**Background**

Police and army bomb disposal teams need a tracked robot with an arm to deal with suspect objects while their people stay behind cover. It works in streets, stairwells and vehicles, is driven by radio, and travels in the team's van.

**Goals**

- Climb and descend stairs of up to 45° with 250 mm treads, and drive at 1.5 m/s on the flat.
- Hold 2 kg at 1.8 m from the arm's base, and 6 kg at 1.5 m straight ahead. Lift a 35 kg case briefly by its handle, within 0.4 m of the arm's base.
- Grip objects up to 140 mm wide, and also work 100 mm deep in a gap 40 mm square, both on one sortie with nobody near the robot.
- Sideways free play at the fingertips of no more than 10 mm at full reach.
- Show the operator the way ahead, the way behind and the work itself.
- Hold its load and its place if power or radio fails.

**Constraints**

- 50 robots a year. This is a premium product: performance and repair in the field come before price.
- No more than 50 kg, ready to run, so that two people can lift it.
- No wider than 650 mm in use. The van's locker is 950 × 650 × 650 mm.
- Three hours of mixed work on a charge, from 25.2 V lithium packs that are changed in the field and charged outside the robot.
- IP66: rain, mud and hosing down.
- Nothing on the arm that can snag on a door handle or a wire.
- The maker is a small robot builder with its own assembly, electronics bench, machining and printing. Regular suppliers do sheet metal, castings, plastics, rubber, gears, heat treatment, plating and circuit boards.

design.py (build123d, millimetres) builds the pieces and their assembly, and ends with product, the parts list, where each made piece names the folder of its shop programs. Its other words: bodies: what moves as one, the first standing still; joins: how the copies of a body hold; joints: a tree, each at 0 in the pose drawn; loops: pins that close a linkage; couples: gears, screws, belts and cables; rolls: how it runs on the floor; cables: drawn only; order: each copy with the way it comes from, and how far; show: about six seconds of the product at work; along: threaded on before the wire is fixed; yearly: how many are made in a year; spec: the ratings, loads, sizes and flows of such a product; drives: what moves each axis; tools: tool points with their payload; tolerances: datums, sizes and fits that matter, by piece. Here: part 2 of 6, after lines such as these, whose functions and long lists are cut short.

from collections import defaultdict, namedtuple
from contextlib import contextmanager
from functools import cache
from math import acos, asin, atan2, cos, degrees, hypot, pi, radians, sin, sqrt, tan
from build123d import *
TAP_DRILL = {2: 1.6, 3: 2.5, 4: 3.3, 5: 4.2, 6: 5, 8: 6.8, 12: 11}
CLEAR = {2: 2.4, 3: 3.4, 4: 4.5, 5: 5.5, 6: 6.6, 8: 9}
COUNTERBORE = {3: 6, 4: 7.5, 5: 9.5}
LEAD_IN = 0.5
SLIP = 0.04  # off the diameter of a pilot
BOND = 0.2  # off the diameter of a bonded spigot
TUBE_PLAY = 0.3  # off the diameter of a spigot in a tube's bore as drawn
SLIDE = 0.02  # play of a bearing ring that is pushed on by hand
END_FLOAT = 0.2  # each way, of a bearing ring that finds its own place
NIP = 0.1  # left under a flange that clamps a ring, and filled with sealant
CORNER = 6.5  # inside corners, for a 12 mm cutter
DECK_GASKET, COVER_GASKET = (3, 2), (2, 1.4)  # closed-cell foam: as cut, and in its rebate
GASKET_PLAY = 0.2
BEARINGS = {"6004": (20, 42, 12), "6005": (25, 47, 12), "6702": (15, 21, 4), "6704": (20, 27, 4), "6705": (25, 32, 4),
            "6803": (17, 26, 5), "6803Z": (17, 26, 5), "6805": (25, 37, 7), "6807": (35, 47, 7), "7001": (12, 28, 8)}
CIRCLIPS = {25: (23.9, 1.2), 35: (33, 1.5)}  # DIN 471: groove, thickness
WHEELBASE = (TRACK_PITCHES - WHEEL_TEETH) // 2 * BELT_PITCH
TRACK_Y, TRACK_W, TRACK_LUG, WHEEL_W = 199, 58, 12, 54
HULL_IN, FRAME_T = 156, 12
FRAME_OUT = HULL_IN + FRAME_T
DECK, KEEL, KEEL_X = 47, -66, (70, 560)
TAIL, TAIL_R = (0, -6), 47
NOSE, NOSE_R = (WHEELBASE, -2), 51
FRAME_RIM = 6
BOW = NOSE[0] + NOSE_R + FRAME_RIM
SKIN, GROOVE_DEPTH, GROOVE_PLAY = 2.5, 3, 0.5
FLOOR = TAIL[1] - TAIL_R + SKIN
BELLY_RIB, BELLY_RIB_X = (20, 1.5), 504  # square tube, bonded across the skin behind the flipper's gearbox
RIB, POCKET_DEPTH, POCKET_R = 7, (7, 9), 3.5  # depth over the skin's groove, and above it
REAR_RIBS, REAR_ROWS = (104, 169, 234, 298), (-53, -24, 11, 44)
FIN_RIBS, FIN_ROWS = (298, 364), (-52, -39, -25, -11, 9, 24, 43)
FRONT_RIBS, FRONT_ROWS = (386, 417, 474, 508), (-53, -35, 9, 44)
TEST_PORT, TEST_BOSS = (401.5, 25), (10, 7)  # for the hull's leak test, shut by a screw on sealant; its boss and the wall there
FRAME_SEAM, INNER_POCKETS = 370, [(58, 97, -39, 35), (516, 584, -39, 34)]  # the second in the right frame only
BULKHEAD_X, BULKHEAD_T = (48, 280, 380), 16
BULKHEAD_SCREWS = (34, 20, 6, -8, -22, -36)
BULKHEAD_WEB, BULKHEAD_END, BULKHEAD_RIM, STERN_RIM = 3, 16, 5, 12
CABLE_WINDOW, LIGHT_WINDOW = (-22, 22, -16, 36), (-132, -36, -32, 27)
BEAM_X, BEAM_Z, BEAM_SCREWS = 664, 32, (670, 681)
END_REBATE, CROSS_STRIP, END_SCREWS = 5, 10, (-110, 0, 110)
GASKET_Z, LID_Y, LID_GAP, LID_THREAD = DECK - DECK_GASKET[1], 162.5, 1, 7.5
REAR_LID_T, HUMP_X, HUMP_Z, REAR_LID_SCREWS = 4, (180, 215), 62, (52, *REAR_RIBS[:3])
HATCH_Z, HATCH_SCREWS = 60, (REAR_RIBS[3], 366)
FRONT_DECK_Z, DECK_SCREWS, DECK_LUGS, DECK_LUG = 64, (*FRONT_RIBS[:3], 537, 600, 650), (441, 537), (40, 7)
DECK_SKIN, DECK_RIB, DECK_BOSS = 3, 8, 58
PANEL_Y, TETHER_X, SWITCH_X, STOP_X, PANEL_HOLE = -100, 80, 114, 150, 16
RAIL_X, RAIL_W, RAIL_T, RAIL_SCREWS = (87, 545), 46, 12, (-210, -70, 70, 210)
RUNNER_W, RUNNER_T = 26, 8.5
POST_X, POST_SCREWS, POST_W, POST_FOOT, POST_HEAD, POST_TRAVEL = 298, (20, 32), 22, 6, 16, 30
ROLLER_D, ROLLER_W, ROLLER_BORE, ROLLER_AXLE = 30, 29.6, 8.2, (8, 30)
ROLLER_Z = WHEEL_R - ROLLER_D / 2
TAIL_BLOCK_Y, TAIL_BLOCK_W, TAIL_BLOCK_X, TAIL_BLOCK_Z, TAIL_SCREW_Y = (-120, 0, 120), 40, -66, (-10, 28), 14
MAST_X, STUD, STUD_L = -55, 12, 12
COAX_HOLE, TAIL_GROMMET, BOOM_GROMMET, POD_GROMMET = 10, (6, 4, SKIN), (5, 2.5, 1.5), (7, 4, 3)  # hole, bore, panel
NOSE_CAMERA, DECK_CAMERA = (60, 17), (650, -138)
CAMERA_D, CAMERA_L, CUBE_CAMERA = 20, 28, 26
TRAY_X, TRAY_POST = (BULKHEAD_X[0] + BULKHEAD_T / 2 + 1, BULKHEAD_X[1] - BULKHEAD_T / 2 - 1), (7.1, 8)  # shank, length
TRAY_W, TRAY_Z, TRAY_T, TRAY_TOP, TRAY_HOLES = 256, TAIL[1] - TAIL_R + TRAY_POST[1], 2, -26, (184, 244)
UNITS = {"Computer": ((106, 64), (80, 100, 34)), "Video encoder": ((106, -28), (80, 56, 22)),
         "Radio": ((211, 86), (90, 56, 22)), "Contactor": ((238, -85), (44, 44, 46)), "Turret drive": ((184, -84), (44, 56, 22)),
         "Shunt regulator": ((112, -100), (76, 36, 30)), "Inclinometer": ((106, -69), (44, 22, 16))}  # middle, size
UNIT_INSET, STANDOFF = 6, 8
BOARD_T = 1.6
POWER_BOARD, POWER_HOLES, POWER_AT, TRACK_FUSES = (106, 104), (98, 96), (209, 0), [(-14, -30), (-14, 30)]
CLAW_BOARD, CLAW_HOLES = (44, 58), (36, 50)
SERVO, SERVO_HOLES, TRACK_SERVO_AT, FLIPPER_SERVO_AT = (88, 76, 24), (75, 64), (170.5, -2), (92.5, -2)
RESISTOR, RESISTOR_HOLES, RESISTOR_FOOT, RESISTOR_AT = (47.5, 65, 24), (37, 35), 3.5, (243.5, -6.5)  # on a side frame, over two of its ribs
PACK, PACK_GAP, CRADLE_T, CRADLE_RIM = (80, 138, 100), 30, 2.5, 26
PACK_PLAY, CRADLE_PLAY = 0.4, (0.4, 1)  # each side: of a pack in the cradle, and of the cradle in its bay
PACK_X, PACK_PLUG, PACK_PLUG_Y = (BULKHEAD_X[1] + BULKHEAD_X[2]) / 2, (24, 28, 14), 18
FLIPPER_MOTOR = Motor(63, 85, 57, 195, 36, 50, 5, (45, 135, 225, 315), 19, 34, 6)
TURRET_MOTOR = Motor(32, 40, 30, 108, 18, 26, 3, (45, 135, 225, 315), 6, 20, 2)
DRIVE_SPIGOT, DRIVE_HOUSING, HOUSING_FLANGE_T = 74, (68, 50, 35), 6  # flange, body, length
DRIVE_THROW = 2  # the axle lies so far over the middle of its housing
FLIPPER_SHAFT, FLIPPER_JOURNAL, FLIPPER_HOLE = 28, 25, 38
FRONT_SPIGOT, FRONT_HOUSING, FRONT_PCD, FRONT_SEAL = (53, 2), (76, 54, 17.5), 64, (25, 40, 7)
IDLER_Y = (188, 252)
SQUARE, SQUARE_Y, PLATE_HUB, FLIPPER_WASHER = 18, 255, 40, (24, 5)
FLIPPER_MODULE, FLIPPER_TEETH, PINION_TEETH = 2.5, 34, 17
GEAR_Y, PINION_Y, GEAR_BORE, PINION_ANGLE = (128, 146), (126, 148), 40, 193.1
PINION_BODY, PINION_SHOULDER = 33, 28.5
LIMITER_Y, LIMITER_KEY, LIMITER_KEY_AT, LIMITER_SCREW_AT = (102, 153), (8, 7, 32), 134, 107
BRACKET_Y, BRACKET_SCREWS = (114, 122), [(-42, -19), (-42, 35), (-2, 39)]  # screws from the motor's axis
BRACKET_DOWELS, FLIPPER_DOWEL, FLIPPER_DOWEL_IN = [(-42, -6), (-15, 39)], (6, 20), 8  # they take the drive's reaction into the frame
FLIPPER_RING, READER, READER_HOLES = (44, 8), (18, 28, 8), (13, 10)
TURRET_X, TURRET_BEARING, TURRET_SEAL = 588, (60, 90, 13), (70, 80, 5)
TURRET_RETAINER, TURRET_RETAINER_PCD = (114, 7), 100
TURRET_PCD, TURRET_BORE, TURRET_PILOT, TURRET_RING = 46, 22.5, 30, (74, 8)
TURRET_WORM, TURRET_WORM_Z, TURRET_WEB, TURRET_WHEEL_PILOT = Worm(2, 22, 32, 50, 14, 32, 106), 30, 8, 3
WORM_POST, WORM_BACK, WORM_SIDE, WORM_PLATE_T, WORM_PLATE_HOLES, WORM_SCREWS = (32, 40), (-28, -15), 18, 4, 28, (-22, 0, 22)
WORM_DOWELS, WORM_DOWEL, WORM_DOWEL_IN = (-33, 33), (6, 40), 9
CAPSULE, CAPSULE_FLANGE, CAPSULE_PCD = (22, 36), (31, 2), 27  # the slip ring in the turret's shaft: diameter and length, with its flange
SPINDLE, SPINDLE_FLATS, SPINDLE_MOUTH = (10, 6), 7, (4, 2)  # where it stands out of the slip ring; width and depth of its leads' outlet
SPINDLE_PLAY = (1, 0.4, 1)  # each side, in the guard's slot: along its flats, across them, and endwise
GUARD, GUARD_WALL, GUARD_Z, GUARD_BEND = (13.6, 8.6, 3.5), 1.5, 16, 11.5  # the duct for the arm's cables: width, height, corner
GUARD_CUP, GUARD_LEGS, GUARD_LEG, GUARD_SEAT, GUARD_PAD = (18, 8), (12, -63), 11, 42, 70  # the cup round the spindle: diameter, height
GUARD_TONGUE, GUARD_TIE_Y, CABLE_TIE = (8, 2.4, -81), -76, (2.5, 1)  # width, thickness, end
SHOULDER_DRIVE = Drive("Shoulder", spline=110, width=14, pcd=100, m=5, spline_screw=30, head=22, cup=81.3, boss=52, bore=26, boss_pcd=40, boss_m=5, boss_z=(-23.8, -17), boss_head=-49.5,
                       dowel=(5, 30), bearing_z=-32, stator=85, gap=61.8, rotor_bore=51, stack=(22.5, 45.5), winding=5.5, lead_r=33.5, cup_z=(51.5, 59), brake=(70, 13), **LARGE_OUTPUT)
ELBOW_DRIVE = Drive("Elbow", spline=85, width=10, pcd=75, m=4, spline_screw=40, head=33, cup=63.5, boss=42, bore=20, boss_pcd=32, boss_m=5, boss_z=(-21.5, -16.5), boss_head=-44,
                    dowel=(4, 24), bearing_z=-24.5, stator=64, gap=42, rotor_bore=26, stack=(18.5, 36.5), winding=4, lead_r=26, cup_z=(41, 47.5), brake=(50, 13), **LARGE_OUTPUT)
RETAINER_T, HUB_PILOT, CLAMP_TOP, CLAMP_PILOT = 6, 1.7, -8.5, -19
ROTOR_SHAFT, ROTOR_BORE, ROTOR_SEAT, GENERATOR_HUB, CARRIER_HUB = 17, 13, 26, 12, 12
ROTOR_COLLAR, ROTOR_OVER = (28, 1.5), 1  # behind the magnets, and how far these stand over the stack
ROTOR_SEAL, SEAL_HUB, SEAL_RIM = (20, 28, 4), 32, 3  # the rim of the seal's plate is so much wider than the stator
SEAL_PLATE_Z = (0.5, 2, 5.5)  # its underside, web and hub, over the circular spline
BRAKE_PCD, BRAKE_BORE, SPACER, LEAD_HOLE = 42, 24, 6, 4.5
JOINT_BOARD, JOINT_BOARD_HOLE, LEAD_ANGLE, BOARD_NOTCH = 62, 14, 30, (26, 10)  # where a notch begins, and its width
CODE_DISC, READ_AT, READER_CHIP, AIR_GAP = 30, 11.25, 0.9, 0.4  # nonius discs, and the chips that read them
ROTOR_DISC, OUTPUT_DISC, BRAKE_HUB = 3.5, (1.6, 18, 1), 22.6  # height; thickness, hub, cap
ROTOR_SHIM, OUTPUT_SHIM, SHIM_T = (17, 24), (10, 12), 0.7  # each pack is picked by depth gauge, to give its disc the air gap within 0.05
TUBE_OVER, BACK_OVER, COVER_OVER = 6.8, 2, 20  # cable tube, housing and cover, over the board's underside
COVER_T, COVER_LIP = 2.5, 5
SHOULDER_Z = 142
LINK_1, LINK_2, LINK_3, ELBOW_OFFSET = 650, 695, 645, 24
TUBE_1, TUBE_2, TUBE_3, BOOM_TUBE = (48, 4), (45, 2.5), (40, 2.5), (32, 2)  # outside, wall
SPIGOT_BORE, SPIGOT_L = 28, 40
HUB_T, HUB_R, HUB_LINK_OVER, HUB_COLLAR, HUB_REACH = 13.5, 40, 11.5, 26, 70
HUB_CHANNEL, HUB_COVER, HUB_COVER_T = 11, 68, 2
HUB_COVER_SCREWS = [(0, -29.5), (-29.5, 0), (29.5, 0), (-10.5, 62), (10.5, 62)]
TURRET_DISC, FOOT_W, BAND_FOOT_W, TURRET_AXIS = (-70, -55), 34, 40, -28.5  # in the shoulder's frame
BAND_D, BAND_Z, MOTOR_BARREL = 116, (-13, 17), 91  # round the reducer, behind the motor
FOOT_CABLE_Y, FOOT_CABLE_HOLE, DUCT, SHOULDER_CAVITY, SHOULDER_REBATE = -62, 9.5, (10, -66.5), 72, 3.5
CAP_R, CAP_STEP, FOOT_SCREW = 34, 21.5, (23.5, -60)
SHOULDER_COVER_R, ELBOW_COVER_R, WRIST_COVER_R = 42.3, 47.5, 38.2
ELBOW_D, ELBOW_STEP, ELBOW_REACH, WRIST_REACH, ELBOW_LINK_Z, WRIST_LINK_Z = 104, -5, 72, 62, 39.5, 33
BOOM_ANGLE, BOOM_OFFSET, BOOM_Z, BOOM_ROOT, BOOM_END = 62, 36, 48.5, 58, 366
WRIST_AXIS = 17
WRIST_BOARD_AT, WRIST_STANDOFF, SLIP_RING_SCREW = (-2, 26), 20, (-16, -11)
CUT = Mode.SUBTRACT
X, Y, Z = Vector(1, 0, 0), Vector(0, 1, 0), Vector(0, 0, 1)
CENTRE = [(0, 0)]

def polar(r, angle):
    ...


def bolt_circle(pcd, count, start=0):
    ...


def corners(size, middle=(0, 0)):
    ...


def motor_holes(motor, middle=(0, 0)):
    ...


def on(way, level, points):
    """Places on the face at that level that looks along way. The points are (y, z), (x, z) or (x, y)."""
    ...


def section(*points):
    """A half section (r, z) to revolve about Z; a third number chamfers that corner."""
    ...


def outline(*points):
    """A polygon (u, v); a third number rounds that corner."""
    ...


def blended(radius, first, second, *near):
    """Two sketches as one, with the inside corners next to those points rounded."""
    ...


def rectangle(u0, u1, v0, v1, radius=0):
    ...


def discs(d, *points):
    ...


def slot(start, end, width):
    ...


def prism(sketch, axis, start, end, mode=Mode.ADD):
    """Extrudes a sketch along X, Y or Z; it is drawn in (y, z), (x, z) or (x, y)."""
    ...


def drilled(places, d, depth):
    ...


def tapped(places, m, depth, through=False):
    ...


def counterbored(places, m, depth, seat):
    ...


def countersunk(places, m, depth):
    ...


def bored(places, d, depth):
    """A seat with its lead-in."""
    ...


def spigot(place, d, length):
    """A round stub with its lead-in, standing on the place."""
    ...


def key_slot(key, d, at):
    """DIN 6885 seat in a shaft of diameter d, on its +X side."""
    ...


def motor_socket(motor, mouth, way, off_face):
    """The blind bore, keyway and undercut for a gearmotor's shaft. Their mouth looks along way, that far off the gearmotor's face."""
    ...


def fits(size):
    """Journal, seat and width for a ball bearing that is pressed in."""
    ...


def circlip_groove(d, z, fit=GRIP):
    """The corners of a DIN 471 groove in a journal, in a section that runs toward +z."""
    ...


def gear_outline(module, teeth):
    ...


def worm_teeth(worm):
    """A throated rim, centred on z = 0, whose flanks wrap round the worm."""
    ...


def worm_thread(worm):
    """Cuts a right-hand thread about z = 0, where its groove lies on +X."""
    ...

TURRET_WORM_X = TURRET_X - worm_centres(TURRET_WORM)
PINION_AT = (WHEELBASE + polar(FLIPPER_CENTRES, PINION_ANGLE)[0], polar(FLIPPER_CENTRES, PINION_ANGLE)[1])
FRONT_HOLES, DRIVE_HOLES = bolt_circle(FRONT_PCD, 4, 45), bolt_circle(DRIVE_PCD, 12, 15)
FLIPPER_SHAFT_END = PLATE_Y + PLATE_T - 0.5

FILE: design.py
FLIPPER_CLIPS = (IDLER_Y[0] - CIRCLIPS[25][1] - 0.1, IDLER_Y[1])


@cache
def make_flipper_shaft():
    """Only the seats of its own two bearings are tight; outside them all slides on by hand."""
    (journal, _, width), shoulder = fits("6005"), FRAME_OUT - FRONT_SPIGOT[1]
    r, flat = (FLIPPER_JOURNAL - SLIDE) / 2, (SQUARE - SLIP) / 2
    grooves = [corner for z in FLIPPER_CLIPS for corner in circlip_groove(FLIPPER_JOURNAL, z, -SLIDE)]
    half = [(FLIPPER_SHAFT / 2, shoulder), (journal / 2, shoulder), (journal / 2, shoulder + width), (r, shoulder + width + LEAD_IN), *grooves, (r, FLIPPER_SHAFT_END, LEAD_IN), (0, FLIPPER_SHAFT_END)]
    with BuildPart() as shaft:
        revolve(section(*[(p[0], -p[1], *p[2:]) for p in half[::-1]], *half), Axis.Z)
        for side in (-1, 1):
            prism(discs(FLIPPER_SHAFT) - rectangle(-flat, flat, -flat, flat), Z, side * SQUARE_Y, side * FLIPPER_SHAFT_END, CUT)
            tapped(on(Z * side, side * FLIPPER_SHAFT_END, [(0, 0)]), 8, 17)
        key_slot(LIMITER_KEY, FLIPPER_SHAFT, LIMITER_KEY_AT)
    return shaft.part


@cache
def make_flipper_gear():
    with BuildPart() as gear:
        prism(gear_outline(FLIPPER_MODULE, FLIPPER_TEETH), Z, 0, GEAR_Y[1] - GEAR_Y[0])
        Hole(GEAR_BORE / 2)
    return gear.part


@cache
def make_flipper_pinion():
    """Its stub runs in the left frame."""
    (journal, _, width), face, shoulder = fits("6805"), PINION_Y[1] - PINION_Y[0], HULL_IN - PINION_Y[0]
    with BuildPart() as pinion:
        prism(gear_outline(FLIPPER_MODULE, PINION_TEETH), Z, 0, face)
        prism(discs(PINION_BODY), Z, face, shoulder - 1)
        prism(discs(PINION_SHOULDER), Z, face, shoulder)
        spigot(Pos(0, 0, shoulder), journal, width)
        motor_socket(FLIPPER_MOTOR, 0, -1, PINION_Y[0] - BRACKET_Y[0])
    return pinion.part


@cache
def make_flipper_bracket():
    """About the gearmotor's axis: x forward, z up, y as in the chassis."""
    with BuildPart() as bracket:
        prism(outline((-50, -30, 5), (14, -30, 8), (31, -13, 8), (31, 13, 8), (6, 46, 5), (-50, 46, 8)), Y, *BRACKET_Y)
        prism(outline((-50, -30, 5), (-34, -30, 3), (-34, 31, 12), (6, 31, 3), (6, 46, 5), (-50, 46, 8)), Y, BRACKET_Y[1], HULL_IN)
        bored(on(-Y, BRACKET_Y[0], [(0, 0)]), FLIPPER_MOTOR.pilot, BRACKET_Y[1] - BRACKET_Y[0])
        countersunk(on(Y, BRACKET_Y[1], motor_holes(FLIPPER_MOTOR)), 5, BRACKET_Y[1] - BRACKET_Y[0])
        tapped(on(Y, HULL_IN, BRACKET_SCREWS), 5, 15)
        bored(on(Y, HULL_IN, BRACKET_DOWELS), FLIPPER_DOWEL[0], FLIPPER_DOWEL[1] - FLIPPER_DOWEL_IN + 2)
    return bracket.part


RAIL_L = RAIL_X[1] - RAIL_X[0]
RUNNER_Y = TRACK_Y - FRAME_OUT


@cache
def make_rail():
    """About its middle, y outward from the side frame, z up from its underside."""
    with BuildPart() as rail:
        prism(outline((-RAIL_L / 2, 0), (RAIL_L / 2, 0), (RAIL_L / 2, RAIL_W, 3), (-RAIL_L / 2, RAIL_W, 3)), Z, 0, RAIL_T)
        for start, end in zip(RAIL_SCREWS, RAIL_SCREWS[1:]):
            prism(rectangle(start + 7, end - 7, 4, RAIL_W - 4, 6.5), Z, 0, RAIL_T - 3, CUT)
        tapped(on(-Y, 0, [(x, RAIL_T / 2) for x in RAIL_SCREWS]), 5, 15)
        tapped(on(-Z, 0, [(x, RUNNER_Y) for x in RAIL_SCREWS]), 4, 8.5)
    return rail.part


@cache
def make_runner():
    with BuildPart() as runner:
        prism(outline((-RAIL_L / 2, 0), (-RAIL_L / 2, -3), (-RAIL_L / 2 + 12, -RUNNER_T), (RAIL_L / 2 - 12, -RUNNER_T), (RAIL_L / 2, -3), (RAIL_L / 2, 0)), Y, -RUNNER_W / 2, RUNNER_W / 2)
        counterbored(on(-Z, -RUNNER_T, [(x, 0) for x in RAIL_SCREWS]), 4, RUNNER_T, 5)
    return runner.part


@cache
def make_tension_post():
    """About the roller's axis: y up, z outward from the side frame."""
    low, high = (z - ROLLER_Z for z in POST_SCREWS)
    with BuildPart() as post:
        prism(rectangle(-POST_W / 2, POST_W / 2, low - POST_TRAVEL - 7, 6.5, 4), Z, 0, POST_FOOT)
        prism(rectangle(-POST_W / 2, POST_W / 2, -14, 6.5, 4), Z, POST_FOOT, POST_HEAD)
        prism(slot((0, low - POST_TRAVEL), (0, high + 4), CLEAR[4]), Z, 0, POST_FOOT, CUT)
        tapped(on(Z, POST_HEAD, [(0, 0)]), 6, POST_HEAD, through=True)
    return post.part


@cache
def make_tension_roller():
    with BuildPart() as roller:
        revolve(section((ROLLER_BORE / 2, 0, LEAD_IN), (ROLLER_D / 2, 0, 1.5), (ROLLER_D / 2, ROLLER_W, 1.5), (ROLLER_BORE / 2, ROLLER_W, LEAD_IN)), Axis.Z)
    return roller.part


# ================================================================ Hull, drawn about the rear axle

def skin_section(play=0):
    """The hull skin's edge: over the tail, along the belly and up the nose."""
    ends = [(BULKHEAD_X[0] - BULKHEAD_T / 2, TAIL[1] + TAIL_R - SKIN / 2), (NOSE[0] + NOSE_R - SKIN / 2, BEAM_Z)]
    with BuildSketch() as edge:
        with BuildLine():
            for grow in (play, -SKIN - play):
                tail, nose = TAIL_R + grow, NOSE_R + grow
                Line((ends[0][0], TAIL[1] + tail), (0, TAIL[1] + tail))
                CenterArc(TAIL, tail, 90, 180)
                Line((0, TAIL[1] - tail), (NOSE[0], NOSE[1] - nose))
                CenterArc(NOSE, nose, 270, 90)
                Line((NOSE[0] + nose, NOSE[1]), (NOSE[0] + nose, BEAM_Z))
            half = SKIN / 2 + play
            Line((ends[0][0], ends[0][1] - half), (ends[0][0], ends[0][1] + half))
            Line((ends[1][0] - half, BEAM_Z), (ends[1][0] + half, BEAM_Z))
        make_face()
        if play:
            with Locations(*ends):
                Circle(half)
    return edge.sketch


SKIN_HALF = HULL_IN + GROOVE_DEPTH
TAIL_SCREWS = [(y + side * TAIL_SCREW_Y, TAIL[1]) for y in TAIL_BLOCK_Y for side in (-1, 1)]
TRAY_SCREWS = corners(TRAY_HOLES, (sum(TRAY_X) / 2, 0))


@cache
def make_hull_skin():
    with BuildPart() as skin:
        prism(skin_section(), Y, -SKIN_HALF, SKIN_HALF)
        drilled(on(X, NOSE[0] + NOSE_R, [NOSE_CAMERA]), CAMERA_D + BOND, SKIN)
        drilled(on(-X, -TAIL_R, TAIL_SCREWS), CLEAR[4], 2 * SKIN)
        drilled(on(-X, -TAIL_R, [(y, TAIL[1]) for y in TAIL_BLOCK_Y]), TAIL_GROMMET[0], 2 * SKIN)
        drilled(on(Z, FLOOR, TRAY_SCREWS), TRAY_POST[0], SKIN)
    return skin.part


@cache
def make_belly_rib():
    (side, wall), half = BELLY_RIB, HULL_IN - 0.5
    with BuildPart() as rib:
        with BuildSketch():
            Rectangle(side, side)
            Rectangle(side - 2 * wall, side - 2 * wall, mode=CUT)
        extrude(amount=half, both=True)
    return rib.part


def pocket_floor(z):
    """The wall that the outer pockets leave at that height."""
    return FRAME_T - POCKET_DEPTH[z > REAR_ROWS[1]]


def pocket_grid(ribs, rows, rib):
    for z0, z1 in zip(rows, rows[1:]):
        row = [rectangle(x0 + RIB / 2, x1 - RIB / 2, z0 + rib / 2, z1 - rib / 2, POCKET_R) for x0, x1 in zip(ribs, ribs[1:])]
        prism(Sketch(row), Z, FRAME_T - POCKET_DEPTH[z0 > FLOOR], FRAME_T, CUT)


STERN = BULKHEAD_X[0] - BULKHEAD_T / 2
GASKET_X = (STERN + BULKHEAD_T - END_REBATE, BEAM_X + END_REBATE)
BULKHEAD_PAIR = (BULKHEAD_SCREWS[0], BULKHEAD_SCREWS[-1])
FRAME_FACE_SCREWS = [(BULKHEAD_X[0], z) for z in BULKHEAD_PAIR] + [(BULKHEAD_X[2], z) for z in BULKHEAD_SCREWS] + [(x, (BEAM_Z + DECK) / 2) for x in BEAM_SCREWS]
FRAME_POCKET_SCREWS = [(BULKHEAD_X[1], z) for z in BULKHEAD_PAIR]
TRACK_SERVO_SCREWS, RESISTOR_SCREWS = corners(SERVO_HOLES, TRACK_SERVO_AT), corners(RESISTOR_HOLES, RESISTOR_AT)
FRAME_RAIL_SCREWS = [(sum(RAIL_X) / 2 + x, KEEL + RAIL_T / 2) for x in RAIL_SCREWS]
FRAME_POST_SCREWS = [(POST_X, z) for z in POST_SCREWS]
FRAME_FRONT_SCREWS = [(WHEELBASE + u, v) for u, v in FRONT_HOLES]
FRAME_BRACKET_SCREWS, FRAME_BRACKET_DOWELS = ([(PINION_AT[0] + u, PINION_AT[1] + v) for u, v in row] for row in (BRACKET_SCREWS, BRACKET_DOWELS))
FLIPPER_READER_X = WHEELBASE - FLIPPER_RING[0] / 2 - 0.5


@cache
def side_frame():
    """The right side frame, lying flat: x forward, y up, z outward from its inner face."""
    with BuildPart() as frame:
        with BuildSketch():
            Polygon((0, DECK), (0, TAIL[1] - TAIL_R - FRAME_RIM), (KEEL_X[0], KEEL), (KEEL_X[1], KEEL), (NOSE[0], NOSE[1] - NOSE_R - FRAME_RIM), (BOW, NOSE[1]), (BOW, DECK), align=None)
            add(discs(2 * (TAIL_R + FRAME_RIM), TAIL))
            add(discs(2 * (NOSE_R + FRAME_RIM), NOSE) & rectangle(NOSE[0], BOW, KEEL, NOSE[1]))
        extrude(amount=FRAME_T)
        pocket_grid(REAR_RIBS, REAR_ROWS, 6)
        pocket_grid(FIN_RIBS, FIN_ROWS, 4)
        pocket_grid(FRONT_RIBS, FRONT_ROWS, 6)
        prism(slot((FRAME_SEAM, KEEL + RAIL_T + 3), (FRAME_SEAM, DECK - 6), 3.5), Z, FRAME_T - 2, FRAME_T, CUT)
        prism(skin_section(GROOVE_PLAY), Z, 0, GROOVE_DEPTH, CUT)
        prism(rectangle(GASKET_X[0] - 2, GASKET_X[1] + 2, GASKET_Z, DECK + 5, 2), Z, 0, GROOVE_DEPTH, CUT)
        prism(rectangle(*INNER_POCKETS[0], 8.5), Z, 0, POCKET_DEPTH[0], CUT)
        bored(on(Z, FRAME_T, [(0, -DRIVE_THROW)]), DRIVE_SPIGOT, FRAME_T)
        bored(on(Z, FRAME_T, [(WHEELBASE, 0)]), FRONT_SPIGOT[0], FRONT_SPIGOT[1] + END_FLOAT)
        drilled(on(Z, FRAME_T, [(WHEELBASE, 0)]), FLIPPER_HOLE, FRAME_T)
        drilled(on(Z, FRAME_T, FRAME_FACE_SCREWS + FRAME_POCKET_SCREWS + TRACK_SERVO_SCREWS), CLEAR[4], FRAME_T)
        drilled(on(Z, FRAME_T, FRAME_RAIL_SCREWS), CLEAR[5], FRAME_T)
        tapped(on(Z, FRAME_T, [(u, v - DRIVE_THROW) for u, v in DRIVE_HOLES]), 3, 6)
        tapped(on(Z, FRAME_T, FRAME_FRONT_SCREWS), 5, FRAME_T, through=True)
        tapped(on(Z, FRAME_T, FRAME_POST_SCREWS), 4, 7.5)
        prism(discs(TEST_BOSS[0], TEST_PORT), Z, 0, TEST_BOSS[1])
        tapped(on(Z, TEST_BOSS[1], [TEST_PORT]), 4, TEST_BOSS[1], through=True)
        tapped(on(-Z, 0, RESISTOR_SCREWS), 3, 7.5)
        tapped(on(Y, DECK, [(x, LID_Y - HULL_IN) for x in REAR_LID_SCREWS + HATCH_SCREWS + DECK_SCREWS]), 4, LID_THREAD)
    return frame.part


@cache
def make_right_frame():
    with BuildPart() as frame:
        add(side_frame())
        prism(rectangle(*INNER_POCKETS[1], 8.5), Z, 0, POCKET_DEPTH[0], CUT)
        tapped(on(-Z, 0, [(FLIPPER_READER_X - READER_HOLES[0], side * READER_HOLES[1]) for side in (-1, 1)]), 3, 6)
    return frame.part


@cache
def make_left_frame():
    _, seat, width = fits("6805")
    with BuildPart() as frame:
        add(side_frame())
        bored(on(-Z, 0, [PINION_AT]), seat, width)
        drilled(on(-Z, 0, [PINION_AT]), seat - 4, width + 0.5)
        drilled(on(Z, FRAME_T, FRAME_BRACKET_SCREWS), CLEAR[5], FRAME_T)
        drilled(on(-Z, 0, FRAME_BRACKET_DOWELS), FLIPPER_DOWEL[0], FLIPPER_DOWEL_IN + 1)
        mirror(about=Plane.XY, mode=Mode.REPLACE)
    return frame.part


FLIPPER_SERVO_SCREWS = corners(SERVO_HOLES, FLIPPER_SERVO_AT)
STERN_SCREW_X, BEAM_SCREW_X = (STERN + GASKET_X[0]) / 2, (GASKET_X[1] + BOW) / 2


def bulkhead(top, rim, *windows):
    """Lying on its flat face: x across the hull, y up."""
    with BuildPart() as part:
        prism(rectangle(-HULL_IN, HULL_IN, FLOOR, top), Z, 0, BULKHEAD_T)
        prism(rectangle(BULKHEAD_END - HULL_IN, HULL_IN - BULKHEAD_END, FLOOR + BULKHEAD_RIM, top - rim, 6.5), Z, BULKHEAD_WEB, BULKHEAD_T, CUT)
        prism(Sketch([rectangle(*window, 6.5) for window in windows]), Z, 0, BULKHEAD_WEB, CUT)
        for side in (-1, 1):
            tapped(on(X * side, side * HULL_IN, [(z, BULKHEAD_T / 2) for z in BULKHEAD_SCREWS]), 4, 10.5)
    return part.part

@cache
def make_bulkhead():
    with BuildPart() as part:
        add(bulkhead(GASKET_Z, BULKHEAD_RIM, CABLE_WINDOW, LIGHT_WINDOW))
        drilled(on(Z, BULKHEAD_WEB, FLIPPER_SERVO_SCREWS), CLEAR[4], BULKHEAD_WEB)
    return part.part


@cache
def make_stern_bulkhead():
    far, near, low, high = LIGHT_WINDOW
    with BuildPart() as part:
        add(bulkhead(DECK, STERN_RIM, LIGHT_WINDOW, (*CABLE_WINDOW[:2], low, high), (-near, -far, low, high)))
        prism(rectangle(-HULL_IN, HULL_IN, GASKET_Z, DECK), Z, BULKHEAD_T - END_REBATE, BULKHEAD_T, CUT)
        tapped(on(Y, DECK, [(y, STERN_SCREW_X - STERN) for y in END_SCREWS]), 4, LID_THREAD)
    return part.part


@cache
def make_nose_beam():
    with BuildPart() as beam:
        prism(rectangle(BEAM_X, BOW, -HULL_IN, HULL_IN), Z, BEAM_Z, DECK)
        prism(rectangle(BEAM_X, GASKET_X[1], -HULL_IN, HULL_IN), Z, GASKET_Z, DECK, CUT)
        tapped(on(Z, DECK, [(BEAM_SCREW_X, y) for y in END_SCREWS]), 4, LID_THREAD)
        for side in (-1, 1):
            tapped(on(Y * side, side * HULL_IN, [(x, (BEAM_Z + DECK) / 2) for x in BEAM_SCREWS]), 4, 10)
    return beam.part


def both_sides(xs):
    return [(x, side * LID_Y) for x in xs for side in (-1, 1)]


REAR_LID_HOLES = both_sides(REAR_LID_SCREWS[:-1]) + [(STERN_SCREW_X, y) for y in END_SCREWS]
HUMP_HOLES = both_sides(REAR_LID_SCREWS[-1:])
DECK_HOLES = both_sides(DECK_SCREWS) + [(BEAM_SCREW_X, y) for y in END_SCREWS]
BAYS = [(x0 + BULKHEAD_T / 2, x1 - BULKHEAD_T / 2) for x0, x1 in zip(BULKHEAD_X, (*BULKHEAD_X[1:], BEAM_X + BULKHEAD_T / 2))]


@cache
def make_deck_gasket():
    ends = [BAYS[0][0], *[x + side * CROSS_STRIP / 2 for x in BULKHEAD_X[1:] for side in (-1, 1)], BEAM_X]
    with BuildPart() as gasket:
        with BuildSketch():
            add(rectangle(GASKET_X[0] + GASKET_PLAY, GASKET_X[1] - GASKET_PLAY, GASKET_PLAY - SKIN_HALF, SKIN_HALF - GASKET_PLAY))
            for x0, x1 in zip(ends[::2], ends[1::2]):
                add(rectangle(x0, x1, 0.5 - HULL_IN, HULL_IN - 0.5, 1), mode=CUT)
        extrude(amount=DECK_GASKET[0])
    return gasket.part


REAR_LID_TOP = DECK + REAR_LID_T
PANEL_HOLES = [(x, PANEL_Y) for x in (TETHER_X, SWITCH_X, STOP_X)]


@cache
def make_rear_lid():
    end, inner = BULKHEAD_X[1] - LID_GAP / 2, HULL_IN - 4
    with BuildPart() as lid:
        prism(outline((STERN, DECK), (end, DECK), (end, HUMP_Z), (HUMP_X[1], HUMP_Z), (HUMP_X[0], REAR_LID_TOP), (STERN, REAR_LID_TOP)), Y, -FRAME_OUT, FRAME_OUT)
        prism(rectangle(HUMP_X[1], BAYS[0][1], -inner, inner, 8.5), Z, DECK, HUMP_Z - 3, CUT)
        prism(rectangle(sum(HUMP_X) / 2 - 3, BAYS[0][1], -inner, inner, 8.5), Z, DECK, REAR_LID_TOP + 1.5, CUT)
        prism(rectangle(BAYS[0][0] + 2, HUMP_X[0] - 4, PANEL_Y + 22, inner, 8.5), Z, DECK, DECK + 1.5, CUT)
        drilled(on(Z, REAR_LID_TOP, REAR_LID_HOLES), CLEAR[4], REAR_LID_T)
        counterbored(on(Z, HUMP_Z, HUMP_HOLES), 4, HUMP_Z - DECK, HUMP_Z - REAR_LID_TOP)
        drilled(on(Z, REAR_LID_TOP, PANEL_HOLES), PANEL_HOLE + BOND, REAR_LID_T)
    return lid.part


HATCH_CEILING = HATCH_Z - 3.5


@cache
def make_battery_hatch():
    with BuildPart() as hatch:
        prism(rectangle(BULKHEAD_X[1] + LID_GAP / 2, BULKHEAD_X[2] - LID_GAP / 2, -FRAME_OUT, FRAME_OUT, 2), Z, DECK, HATCH_Z)
        chamfer(hatch.edges().group_by(Axis.Z)[-1], 1)
        prism(rectangle(*BAYS[1], 1 - HULL_IN, HULL_IN - 1, 5.5), Z, DECK, HATCH_CEILING, CUT)
        counterbored(on(Z, HATCH_Z, both_sides(HATCH_SCREWS)), 4, HATCH_Z - DECK, HATCH_Z - REAR_LID_TOP)
    return hatch.part


@cache
def make_battery_pad():
    with BuildPart() as pad:
        prism(rectangle(-30, 30, -140, 140, 5), Z, 0, 6)
    return pad.part


@cache
def make_battery_cradle():
    half, end, (length, width, _) = (BAYS[1][1] - BAYS[1][0]) / 2 - CRADLE_PLAY[0], HULL_IN - CRADLE_PLAY[1], PACK
    with BuildPart() as cradle:
        prism(rectangle(-half, half, -end, end, 3), Z, 0, CRADLE_RIM)
        for side in (-1, 1):
            prism(rectangle(-length / 2 - PACK_PLAY, length / 2 + PACK_PLAY, side * (PACK_GAP / 2 - PACK_PLAY), side * (PACK_GAP / 2 + width + PACK_PLAY), 4), Z, CRADLE_T, CRADLE_RIM, CUT)
        prism(rectangle(-half, half, 2.5 - PACK_GAP / 2, PACK_GAP / 2 - 2.5), Z, CRADLE_T, CRADLE_RIM, CUT)
        prism(rectangle(-PACK_PLUG[0] / 2 - PACK_PLAY, PACK_PLUG[0] / 2 + PACK_PLAY, -PACK_GAP, PACK_GAP), Z, CRADLE_T, CRADLE_RIM, CUT)
    return cradle.part


TURRET_SEAT = FRONT_DECK_Z - TURRET_BEARING[2]
TURRET_RETAINER_HOLES = bolt_circle(TURRET_RETAINER_PCD, 8, 22.5)
TURRET_READER_Y = TURRET_RING[0] / 2 + 0.5
DECK_WORM_SCREWS, DECK_WORM_DOWELS = ([(TURRET_WORM_X + sum(WORM_BACK) / 2, y) for y in row] for row in (WORM_SCREWS, WORM_DOWELS))
DECK_SCREW_SEAT = 57
GUARD_SCREWS = [(side * GUARD_LEGS[0], GUARD_LEGS[1]) for side in (-1, 1)]


def deck_pockets(side):
    """They leave a boss round the turret, a pad for its worm bracket, and on the right those for the camera and the cable guard."""
    r, inner, rib, boss, skew = 8.5, HULL_IN - 4, DECK_RIB / 2, DECK_BOSS, DECK_BOSS * tan(radians(22.5))
    back, pad, end, edge = TURRET_WORM_X + WORM_BACK[0] - rib, WORM_POST[1] + rib, DECK_CAMERA[0] - STUD, -DECK_CAMERA[1] - STUD
    flank = boss if side > 0 else GUARD_PAD
    front = [(BEAM_X, inner, r)] if side > 0 else [(BEAM_X, edge, r), (end, edge, r), (end, inner, r)]
    pockets = [[(BAYS[2][0] + 6, rib, r), (back - DECK_RIB, rib, r), (back - DECK_RIB, inner, r), (BAYS[2][0] + 6, inner, r)],
               [(back, pad, r), (TURRET_X - skew - boss + pad, pad, r), (TURRET_X - skew, flank, r), (TURRET_X - rib, flank, r), (TURRET_X - rib, inner, r), (back, inner, r)],
               [(TURRET_X + rib, flank, r), (TURRET_X + skew, flank, r), (TURRET_X + boss, skew, r), (TURRET_X + boss, rib, r), (BEAM_X, rib, r), *front, (TURRET_X + rib, inner, r)]]
    return [outline(*[(x, side * y, r) for x, y, r in pocket]) for pocket in pockets]


@cache
def make_front_deck():
    lugs = [(x + a * DECK_LUG[0] / 2, FRAME_OUT + b * DECK_LUG[1], 3.5) for x in DECK_LUGS for a, b in ((-1.2, 0), (-1, 1), (1, 1), (1.2, 0))]
    edge = [(BULKHEAD_X[2] + LID_GAP / 2, FRAME_OUT, 2), *lugs, (BOW, FRAME_OUT, 4)]
    with BuildPart() as deck:
        prism(outline(*edge, *[(x, -y, r) for x, y, r in edge[::-1]]), Z, DECK, FRONT_DECK_Z)
        chamfer(deck.edges().group_by(Axis.Z)[-1], 1)
        prism(Sketch(deck_pockets(-1) + deck_pockets(1)), Z, DECK, FRONT_DECK_Z - DECK_SKIN, CUT)
        bored(on(Z, FRONT_DECK_Z, [(TURRET_X, 0)]), TURRET_BEARING[1], TURRET_BEARING[2])
        drilled(on(Z, TURRET_SEAT, [(TURRET_X, 0)]), TURRET_SEAL[1], TURRET_SEAT - DECK)
        tapped(on(Z, FRONT_DECK_Z, [(TURRET_X + u, v) for u, v in TURRET_RETAINER_HOLES]), 4, 10.5)
        counterbored(on(Z, FRONT_DECK_Z, DECK_HOLES), 4, FRONT_DECK_Z - DECK, FRONT_DECK_Z - DECK_SCREW_SEAT)
        tapped(on(Z, FRONT_DECK_Z, [DECK_CAMERA]), STUD, FRONT_DECK_Z - DECK, through=True)
        tapped(on(-Z, DECK, DECK_WORM_SCREWS), 5, 11.5)
        drilled(on(-Z, DECK, DECK_WORM_DOWELS), WORM_DOWEL[0], WORM_DOWEL_IN + 2)
        tapped(on(-Z, DECK, [(TURRET_X + side * READER_HOLES[1], -TURRET_READER_Y - READER_HOLES[0]) for side in (-1, 1)]), 3, 6)
        tapped(on(-Z, DECK, [(TURRET_X + u, v) for u, v in GUARD_SCREWS]), 4, 8.5)
    return deck.part


@cache
def make_tail_block():
    """About the axis of the skin's tail."""
    with BuildPart() as block:
        prism(outline((TAIL_BLOCK_X, TAIL_BLOCK_Z[0], 5), (0, TAIL_BLOCK_Z[0]), (0, TAIL_BLOCK_Z[1]), (TAIL_BLOCK_X, TAIL_BLOCK_Z[1], 2)) - discs(2 * TAIL_R), Y, -TAIL_BLOCK_W / 2, TAIL_BLOCK_W / 2)
        tapped(on(Z, TAIL_BLOCK_Z[1], [(MAST_X, 0)]), STUD, STUD_L + 2, through=True)
        drilled(on(Z, TAIL_BLOCK_Z[1], [(MAST_X, 0)]), TAP_DRILL[STUD], TAIL_BLOCK_Z[1] + COAX_HOLE / 2 + 0.5)
        drilled(on(X, -TAIL_R + 1, [(0, 0)]), COAX_HOLE, -TAIL_R + 1 - MAST_X)
        tapped(on(X, -TAIL_R + 1, [(side * TAIL_SCREW_Y, 0) for side in (-1, 1)]), 4, 10)
    return block.part


def unit_holes(name):
    middle, (length, width, _) = UNITS[name]
    return corners((length - 2 * UNIT_INSET, width - 2 * UNIT_INSET), middle)


TRAY_STANDOFFS = corners(POWER_HOLES, POWER_AT)
STANDOFF_HOLE = 4.2


@cache
def make_tray():
    (x0, x1), t = TRAY_X, TRAY_T
    with BuildPart() as tray:
        prism(outline((x0, TRAY_TOP), (x0, TRAY_Z, 2 * t), (x1, TRAY_Z, 2 * t), (x1, TRAY_TOP), (x1 - t, TRAY_TOP), (x1 - t, TRAY_Z + t, t), (x0 + t, TRAY_Z + t, t), (x0 + t, TRAY_TOP)), Y, -TRAY_W / 2, TRAY_W / 2)
        drilled(on(-Z, TRAY_Z, [p for name in UNITS for p in unit_holes(name)]), CLEAR[3], t)
        drilled(on(-Z, TRAY_Z, TRAY_STANDOFFS), STANDOFF_HOLE, t)
        drilled(on(-Z, TRAY_Z, TRAY_SCREWS), CLEAR[4], t)
    return tray.part


def plain_board(size, holes, d, points):
    with BuildPart() as board:
        prism(rectangle(-size[0] / 2, size[0] / 2, -size[1] / 2, size[1] / 2, 2), Z, 0, BOARD_T)
        drilled(on(Z, BOARD_T, corners(holes)), 3.2, BOARD_T)
        drilled(on(Z, BOARD_T, points), d, BOARD_T)
    return board.part


@cache
def make_power_board():
    return plain_board(POWER_BOARD, POWER_HOLES, 2.4, TRACK_FUSES)


@cache
def make_bridge_board():
    """The arm's cables come through it, on the wrist's axis."""
    return plain_board(CLAW_BOARD, CLAW_HOLES, ROTOR_BORE, [(-WRIST_BOARD_AT[0], WRIST_AXIS - WRIST_BOARD_AT[1])])


# ================================================================ Turret, about its axis; heights from the axles

TURRET_HOLES = bolt_circle(TURRET_PCD, 8, 22.5)
TURRET_WHEEL_TOP = TURRET_WORM_Z + TURRET_WORM.width / 2
TURRET_FLANGE = TURRET_SEAT - 5
TURRET_SHAFT_END = TURRET_WHEEL_TOP - TURRET_WHEEL_PILOT
CAPSULE_HOLES, CAPSULE_FACE = bolt_circle(CAPSULE_PCD, 3, 90), TURRET_SHAFT_END - CAPSULE_FLANGE[1]
SPINDLE_END = CAPSULE_FACE - SPINDLE[1]


def ring(bore, outside, start, end, lead=0):
    edge = [lead] if lead else []
    with BuildPart() as part:
        revolve(section((bore / 2, start), (outside / 2, start, *edge), (outside / 2, end, *edge), (bore / 2, end)), Axis.Z)
    return part.part


def retainer_section(seal, bearing, d, t, edge):
    """Its face, z = 0, bears on the bearing's outer ring and stays clear of the housing."""
    return section((seal / 2, 0), (bearing / 2 - LEAD_IN, 0), (bearing / 2 - LEAD_IN, NIP), (d / 2, NIP), (d / 2, t, edge), (seal / 2, t, LEAD_IN))


@cache
def make_turret_retainer():
    d, t = TURRET_RETAINER
    with BuildPart() as retainer:
        revolve(retainer_section(TURRET_SEAL[1], TURRET_BEARING[1], d, t, 1.5), Axis.Z)
        countersunk(on(Z, t, TURRET_RETAINER_HOLES), 4, t)
    return retainer.part


@cache
def make_turret_shaft():
    r, pilot, low, top = TURRET_BEARING[0] / 2, (TURRET_WORM.bore - SLIP) / 2, TURRET_SHAFT_END, FRONT_DECK_Z - 0.5
    with BuildPart() as shaft:
        revolve(section((TURRET_BORE / 2, low, 0.3), (pilot, low, LEAD_IN), (pilot, TURRET_WHEEL_TOP), (r - SLIP / 2, TURRET_WHEEL_TOP, 0.3), (r - SLIP / 2, TURRET_FLANGE),
                        (TURRET_SEAL[0] / 2, TURRET_FLANGE), (TURRET_SEAL[0] / 2, TURRET_SEAT), (r, TURRET_SEAT), (r, top, LEAD_IN), (TURRET_PILOT / 2, top, LEAD_IN),
                        (TURRET_PILOT / 2, top - 4), (TURRET_BORE / 2, top - 4)), Axis.Z)
        drilled(on(Z, top, TURRET_HOLES), CLEAR[6], top - TURRET_WHEEL_TOP)
        tapped(on(-Z, low, CAPSULE_HOLES), 2, 4.8)
    return shaft.part


@cache
def make_turret_wheel():
    half = TURRET_WORM.width / 2
    with BuildPart() as wheel:
        add(worm_teeth(TURRET_WORM))
        drilled(on(Z, half, CENTRE), TURRET_WORM.bore, 2 * half)
        drilled(on(-Z, -half, CENTRE), 80, 2 * half - TURRET_WEB)
        drilled(on(Z, half, TURRET_HOLES), CLEAR[6], TURRET_WEB)
    return wheel.part


def worm_crest(worm, neck_before, neck_after):
    """The corners of the threaded part in a section that runs toward +z."""
    r, half = worm.d / 2 + worm.module, worm.length / 2
    return [(neck_before, -half), (r, -half, worm.module), (r, half, worm.module), (neck_after, half)]


@cache
def make_turret_worm():
    """Its motor's end toward +z."""
    (post, end), r, collar = WORM_POST, fits("7001")[0] / 2, 8
    with BuildPart() as worm:
        revolve(section((0, -end), (r, -end, LEAD_IN), (r, SHIM_T - post), (collar, SHIM_T - post), *worm_crest(TURRET_WORM, collar, collar), (collar, post), (r, post), (r, end, LEAD_IN), (0, end)), Axis.Z)
        worm_thread(TURRET_WORM)
        motor_socket(TURRET_MOTOR, end, 1, WORM_PLATE_T)
    return worm.part


WORM_PLATE_SCREWS = corners((WORM_PLATE_HOLES, WORM_PLATE_HOLES))
WORM_FOOT = DECK - TURRET_WORM_Z


@cache
def make_worm_bracket():
    """About the worm's axis."""
    (post, end), (back, wall) = WORM_POST, WORM_BACK
    with BuildPart() as bracket:
        prism(outline((back, -end, 2), (WORM_SIDE, -end), (WORM_SIDE, -post), (wall, -post, 4.5), (wall, post, 4.5), (WORM_SIDE, post), (WORM_SIDE, end), (back, end, 2)), Z, -WORM_SIDE, WORM_FOOT)
        for side in (-1, 1):
            bored(on(Y * side, side * end, CENTRE), fits("7001")[1], end - post + 5)
            tapped(on(Y * side, side * end, WORM_PLATE_SCREWS), 3, end - post)
        drilled(on(Z, WORM_FOOT, [(sum(WORM_BACK) / 2, y) for y in WORM_SCREWS]), CLEAR[5], WORM_FOOT + WORM_SIDE)
        drilled(on(Z, WORM_FOOT, [(sum(WORM_BACK) / 2, y) for y in WORM_DOWELS]), WORM_DOWEL[0], WORM_FOOT + WORM_SIDE)
    return bracket.part


@cache
def make_worm_plate():
    """Its face on the bracket is z = 0; y is up."""
    with BuildPart() as plate:
        prism(rectangle(-WORM_SIDE, WORM_SIDE, -WORM_SIDE, WORM_FOOT - 0.2, 2), Z, 0, WORM_PLATE_T)
        drilled(on(-Z, 0, CENTRE), TURRET_MOTOR.pilot, WORM_PLATE_T)
        drilled(on(-Z, 0, WORM_PLATE_SCREWS), CLEAR[3], WORM_PLATE_T)
        countersunk(on(-Z, 0, motor_holes(TURRET_MOTOR)), 3, WORM_PLATE_T)
    return plate.part


GUARD_MOUTH, GUARD_TOP = GUARD_LEGS[1] - GUARD_LEG / 2 - 2, GUARD_Z + GUARD[1] / 2


def guard_run(inset, mode):
    """Along the duct from its mouth, round the bend and up into the cup."""
    width, height, corner = GUARD
    bend = (0, -GUARD_BEND, GUARD_Z + GUARD_BEND)
    face = rectangle(inset - width / 2, width / 2 - inset, inset - height / 2, height / 2 - inset, corner - inset)
    prism(Pos(0, GUARD_Z) * face, Y, GUARD_MOUTH, bend[1], mode)
    revolve(Pos(0, bend[1], GUARD_Z) * (Plane.XZ * face), Axis(bend, X), 90, mode=mode)


@cache
def make_cable_guard():
    """It hangs from the deck, holds the slip ring's spindle by its flats, and takes its leads out under the turret's wheel and screws. They are tied to its tongue."""
    (d, height), (width, t, end), foot, (along, across, endwise) = GUARD_CUP, GUARD_TONGUE, GUARD_Z + 1, SPINDLE_PLAY
    u, v, top = SPINDLE[0] / 2 + along, SPINDLE_FLATS / 2 + across, CAPSULE_FACE - endwise
    with BuildPart() as guard:
        guard_run(0, Mode.ADD)
        prism(discs(d), Z, top - height, top)
        prism(rectangle(-u, u, -v, v, GUARD[2] - GUARD_WALL), Z, SPINDLE_END - endwise, top, CUT)
        chamfer(guard.edges().group_by(Axis.Z)[-1], LEAD_IN)
        prism(slot(*GUARD_SCREWS, GUARD_LEG), Z, foot, GUARD_TOP + 4)
        prism(discs(GUARD_LEG, *GUARD_SCREWS), Z, foot, DECK)
        guard_run(GUARD_WALL, CUT)
        prism(rectangle(-width / 2, width / 2, end, GUARD_MOUTH), Z, GUARD_TOP - t, GUARD_TOP)
        counterbored(on(-Z, foot, GUARD_SCREWS), 4, DECK - foot, GUARD_SEAT - foot)
    return guard.part


# ================================================================ Shoulder, elbow and wrist drives

def front(drive):
    return drive.bearing_z - drive.bearing[2]


def hub_face(drive):
    return front(drive) - RETAINER_T - 1


def board_z(drive):
    return drive.cup_z[1] + drive.brake[1] + SPACER


def housing_back(drive):
    return board_z(drive) + BACK_OVER


def cover_face(drive):
    return board_z(drive) + COVER_OVER


def rotor_z(drive):
    return drive.stack[0] - ROTOR_OVER, drive.stack[1] + ROTOR_OVER


def rotor_ring_z(drive):
    """The code disc's face."""
    return board_z(drive) - READER_CHIP - AIR_GAP


def rotor_end(drive):
    return rotor_ring_z(drive) - SHIM_T


def rotor_shim_z(drive):
    return rotor_ring_z(drive) - ROTOR_DISC - SHIM_T


def rotor_bearing_z(drive):
    return drive.cup_z[1] - BEARINGS["6803Z"][2]


def spline_holes(drive):
    return bolt_circle(drive.pcd, 12, 0 if drive is SHOULDER_DRIVE else 15)


def boss_holes(drive):
    return bolt_circle(drive.boss_pcd, 8, 22.5)


def dowel_holes(drive):
    return bolt_circle(drive.boss_pcd, 4, 45)


def retainer_holes(drive):
    return bolt_circle(drive.ring_pcd, 8, 22.5)


def lead_hole(drive):
    """Over the winding, outside the rotor."""
    return polar(drive.lead_r, LEAD_ANGLE)


BRAKE_HOLES, BOARD_HOLES = (bolt_circle(BRAKE_PCD, 3, start) for start in (60, 90))
FRONT_BEARING_Z = CLAMP_TOP - BEARINGS["6702"][2]


def joint_seats(drive, back):
    """What every joint housing has inside."""
    bored(on(Z, back, CENTRE), drive.spline, back)
    drilled(on(Z, 0, CENTRE), round(drive.cup + 2.5), 3 - drive.boss_z[0])
    drilled(on(Z, 0, CENTRE), min(round(drive.cup + 2.5), sum(drive.bearing[:2]) / 2 + 1), -drive.bearing_z)
    bored(on(-Z, front(drive), CENTRE), drive.bearing[1], drive.bearing[2])
    tapped(on(Z, 0, spline_holes(drive)), drive.m, drive.spline_screw - drive.head + 1.5)
    tapped(on(-Z, front(drive), retainer_holes(drive)), 3, 7.5)


def in_tube(tube):
    return tube[0] - 2 * tube[1] - TUBE_PLAY


def tube_spigot(place, tube, length, bore, depth, m):
    """The stub that a tube is screwed on, and the cable way under it."""
    d = in_tube(tube)
    spigot(place, d, length)
    drilled([place * Pos(0, 0, length)], bore, length + depth)
    tapped([place * side for side in cross_screws(d, length / 2)], m, d / 2, through=True)


def cross_screws(d, z, axis=X):
    return [place for side in (-1, 1) for place in on(axis * side, side * d / 2, [(0, z)])]


def far_screw(d, z):
    return cross_screws(d, z, Y)[1:]


def along_y(x, y, z, way=1):
    return Pos(x, y, z) * Rot(-90 * way, 0, 0)


TURRET_FACE = FRONT_DECK_Z - SHOULDER_Z
FOOT_SCREWS = [(side * FOOT_SCREW[0], FOOT_SCREW[1]) for side in (-1, 1)]
SHOULDER_COVER_SCREWS = [polar(SHOULDER_COVER_R, 90 + 52.5 * k) for k in range(-2, 3)]
ELBOW_COVER_SCREWS = bolt_circle(2 * ELBOW_COVER_R, 6)
WRIST_COVER_SCREWS = bolt_circle(2 * WRIST_COVER_R, 6)
MOTOR_BACK, CAP_FACE = SHOULDER_DRIVE.cup_z[1], cover_face(SHOULDER_DRIVE)
SHOULDER_COVER_SEAT = CAP_FACE - CAP_STEP


def footed(d, half):
    """A barrel on the turret's disc."""
    r, (low, top) = SHOULDER_DRIVE.barrel / 2, TURRET_DISC
    waist = -sqrt(d * d / 4 - half ** 2)
    slab = outline((-half, 0), (-half, top, CORNER), (-r, top), (-r, low), (r, low), (r, top), (half, top, CORNER), (half, 0))
    return blended(CORNER, discs(d), slab, (-half, waist), (half, waist))


def keeled(d):
    """A barrel with the keel that the cables run in."""
    waist, low = -sqrt(d * d / 4 - FOOT_W ** 2), TURRET_DISC[0]
    return blended(CORNER, discs(d), outline((-FOOT_W, 0), (-FOOT_W, low, 3), (FOOT_W, low, 3), (FOOT_W, 0)), (-FOOT_W, waist), (FOOT_W, waist))


@cache
def make_shoulder_housing():
    drive, (low, top), half, back = SHOULDER_DRIVE, TURRET_DISC, BAND_FOOT_W, BAND_Z[1] - NIP
    r = drive.barrel / 2
    waist = TURRET_AXIS + sqrt(r * r - half ** 2)
    plan = blended(CORNER, discs(2 * r, (0, TURRET_AXIS)) & rectangle(-r, r, TURRET_AXIS - r, back), rectangle(-half, half, TURRET_AXIS, back), (-half, waist), (half, waist))
    with BuildPart() as housing:
        prism(footed(2 * r, FOOT_W), Z, front(drive), BAND_Z[0])
        prism(footed(BAND_D, half), Z, BAND_Z[0], back)
        prism(rectangle(-r, r, low, top), Z, TURRET_AXIS - r, front(drive))
        prism(rectangle(-2 * r, 2 * r, -2 * r, 2 * r) - plan, Y, low, top + CORNER, CUT)
        prism(discs(TURRET_SEAL[0], (0, TURRET_AXIS)), Y, TURRET_FACE, low)
        spigot(along_y(0, TURRET_FACE, TURRET_AXIS, -1), TURRET_PILOT - SLIP, 4)
        joint_seats(drive, back)
        prism(discs(TURRET_BORE, (0, TURRET_AXIS)), Y, TURRET_FACE - 4, top - 1, CUT)
        drilled(on(Z, back, [(0, FOOT_CABLE_Y)]), FOOT_CABLE_HOLE, back - TURRET_AXIS)
        tapped(on(-Y, TURRET_FACE, [(u, TURRET_AXIS + v) for u, v in TURRET_HOLES]), 6, 12)
    return housing.part


def stator_room(drive, mouth=0.3):
    """The corners of the rotor bearing's seat, the stator's room and the seal plate's recess, from the back to the mouth."""
    seat, bore, (inside, top) = (BEARINGS["6803Z"][1] + SLIDE) / 2, (drive.stator + SLIP) / 2, drive.cup_z
    lip, recess, floor = rotor_bearing_z(drive), (drive.stator + SEAL_RIM) / 2, drive.width + SEAL_PLATE_Z[1]
    return [(seat + 0.3, top), (seat, top - 0.3), (seat, lip), (BRAKE_BORE / 2, lip), (BRAKE_BORE / 2, inside), (bore - 1.5, inside), (bore - 1.5, drive.stack[1]), (bore, drive.stack[1]),
            (bore, floor, 0.3), (recess, floor), (recess, drive.width + mouth), (recess + mouth, drive.width)]


def brake_seat(drive):
    """The brake's face clamps the rotor bearing's outer ring. The motor's lead is potted in its hole."""
    inside, top = drive.cup_z
    tapped(on(Z, top, BRAKE_HOLES + BOARD_HOLES), 3, top - inside, through=True)
    drilled(on(Z, top, [lead_hole(drive)]), LEAD_HOLE, top - inside)


@cache
def make_motor_housing():
    """The shoulder's. Its spigot clamps the circular spline."""
    drive = SHOULDER_DRIVE
    with BuildPart() as housing:
        prism(keeled(BAND_D), Z, BAND_Z[1], drive.head)
        prism(keeled(MOTOR_BARREL), Z, drive.head, MOTOR_BACK)
        spigot(Pos(0, 0, BAND_Z[1]) * Rot(180, 0, 0), drive.spline - SLIP, BAND_Z[1] - drive.width)
        revolve(section((0, drive.width), (0, MOTOR_BACK), *stator_room(drive, 1)), Axis.Z, mode=CUT)
        brake_seat(drive)
        drilled(on(Z, drive.head, spline_holes(drive)), CLEAR[drive.m], drive.head - drive.width)
        drilled(on(Z, MOTOR_BACK, [(x, y) for x, y in spline_holes(drive) if y < 0 and abs(x) < FOOT_W]), COUNTERBORE[drive.m], MOTOR_BACK - drive.head)
        drilled(on(Z, MOTOR_BACK, [(0, FOOT_CABLE_Y)]), FOOT_CABLE_HOLE, MOTOR_BACK - BAND_Z[1])
        tapped(on(Z, MOTOR_BACK, SHOULDER_COVER_SCREWS + FOOT_SCREWS), 3, 5.3)
    return housing.part


def keyhole(grow, low):
    """The shoulder cover's hollow and cable duct, grown by so much."""
    r, half = SHOULDER_CAVITY / 2 + grow, DUCT[0] + grow
    waist = -sqrt(r * r - half ** 2)
    return blended(2, discs(2 * r), outline((-half, 0), (-half, low, 4.5 * (not grow)), (half, low, 4.5 * (not grow)), (half, 0)), (-half, waist), (half, waist))

@cache
def make_shoulder_cover():
    low, duct_face, board = TURRET_DISC[0], CAP_FACE - 2, board_z(SHOULDER_DRIVE)
    with BuildPart() as cover:
        prism(keeled(MOTOR_BARREL), Z, MOTOR_BACK, SHOULDER_COVER_SEAT)
        prism(outline((-CAP_R, 0), (-CAP_R, low, 3), (CAP_R, low, 3), (CAP_R, 0)), Z, SHOULDER_COVER_SEAT, duct_face)
        prism(discs(2 * CAP_R), Z, SHOULDER_COVER_SEAT, CAP_FACE)
        prism(slot((0, -CAP_R - 2), (0, low - 2), 3.5), Z, duct_face - 1, duct_face, CUT)
        prism(keyhole(SHOULDER_REBATE, low - 5), Z, MOTOR_BACK, MOTOR_BACK + COVER_GASKET[1], CUT)
        prism(keyhole(0, DUCT[1]), Z, MOTOR_BACK, SHOULDER_COVER_SEAT - 3, CUT)
        prism(rectangle(-DUCT[0], DUCT[0], DUCT[1], 0, 4.5), Z, MOTOR_BACK, board + 4, CUT)
        drilled(on(-Z, MOTOR_BACK, CENTRE), JOINT_BOARD + 2, CAP_FACE - COVER_T - MOTOR_BACK)
        drilled(on(Z, SHOULDER_COVER_SEAT, SHOULDER_COVER_SCREWS), CLEAR[3], SHOULDER_COVER_SEAT - MOTOR_BACK)
        counterbored(on(Z, duct_face, FOOT_SCREWS), 3, duct_face - MOTOR_BACK, duct_face - SHOULDER_COVER_SEAT)
    return cover.part


@cache
def make_shoulder_gasket():
    with BuildPart() as gasket:
        prism(keyhole(SHOULDER_REBATE - GASKET_PLAY, TURRET_DISC[0]), Z, 0, COVER_GASKET[0])
        prism(keyhole(0, DUCT[1]), Z, 0, COVER_GASKET[0], CUT)
    return gasket.part


def hub_link(drive):
    return along_y(0, HUB_REACH, hub_face(drive) + HUB_LINK_OVER)


ELBOW_LINK = along_y(-ELBOW_OFFSET, -ELBOW_REACH, ELBOW_LINK_Z, -1)
WRIST_LINK = along_y(0, -WRIST_REACH, WRIST_LINK_Z, -1)
BOOM_LINE = Rot(0, 0, -BOOM_ANGLE) * along_y(-BOOM_OFFSET, 0, BOOM_Z)


def output_boss(drive):
    """The half section of what a driven link has in the output bearing."""
    pilot, seal, face, top = (drive.bearing[0] - SLIP) / 2, drive.seal[0] / 2, hub_face(drive), front(drive) + HUB_PILOT
    return section((0, face), (seal, face), (seal, front(drive), LEAD_IN), (pilot, front(drive)), (pilot, top, LEAD_IN), (0, top))


def link_hub(drive):
    face, half, clear = hub_face(drive), HUB_COLLAR, drive.barrel / 2 + 1.5
    back, link, neck = face - HUB_T, face + HUB_LINK_OVER, sqrt(HUB_R ** 2 - half ** 2)
    with BuildPart() as hub:
        prism(discs(2 * half, (0, link)) & rectangle(-half, half, link, 0), Y, neck, HUB_REACH)
        prism(rectangle(-half, half, face, link), Y, neck, HUB_REACH)
        prism(discs(2 * clear), Z, face, 0, CUT)
        prism(blended(2 * CORNER, discs(2 * HUB_R), rectangle(-half, half, 0, HUB_REACH), (-half, neck), (half, neck)), Z, back, face)
        revolve(output_boss(drive), Axis.Z)
        tube_spigot(hub_link(drive), TUBE_1, SPIGOT_L, SPIGOT_BORE, HUB_REACH - clear - 3.5, 5)
        drilled(on(-Z, back, CENTRE), drive.boss_pcd + 10, drive.boss_head - back)
        drilled(on(-Z, back, CENTRE), ROTOR_BORE, -back)
        drilled(on(-Z, back, boss_holes(drive)), CLEAR[drive.boss_m], -back)
        drilled(on(-Z, back, dowel_holes(drive)), drive.dowel[0], -back)
        prism(slot((0, 0), (0, HUB_REACH - 10), HUB_CHANNEL), Z, back, face - 3, CUT)
        prism(slot((0, clear + 9), (0, HUB_REACH - 10), HUB_CHANNEL), Z, back, link - 5, CUT)
        tapped(on(-Z, back, HUB_COVER_SCREWS), 3, 6)
    return hub.part


@cache
def make_shoulder_hub():
    return link_hub(SHOULDER_DRIVE)


@cache
def make_elbow_hub():
    return link_hub(ELBOW_DRIVE)
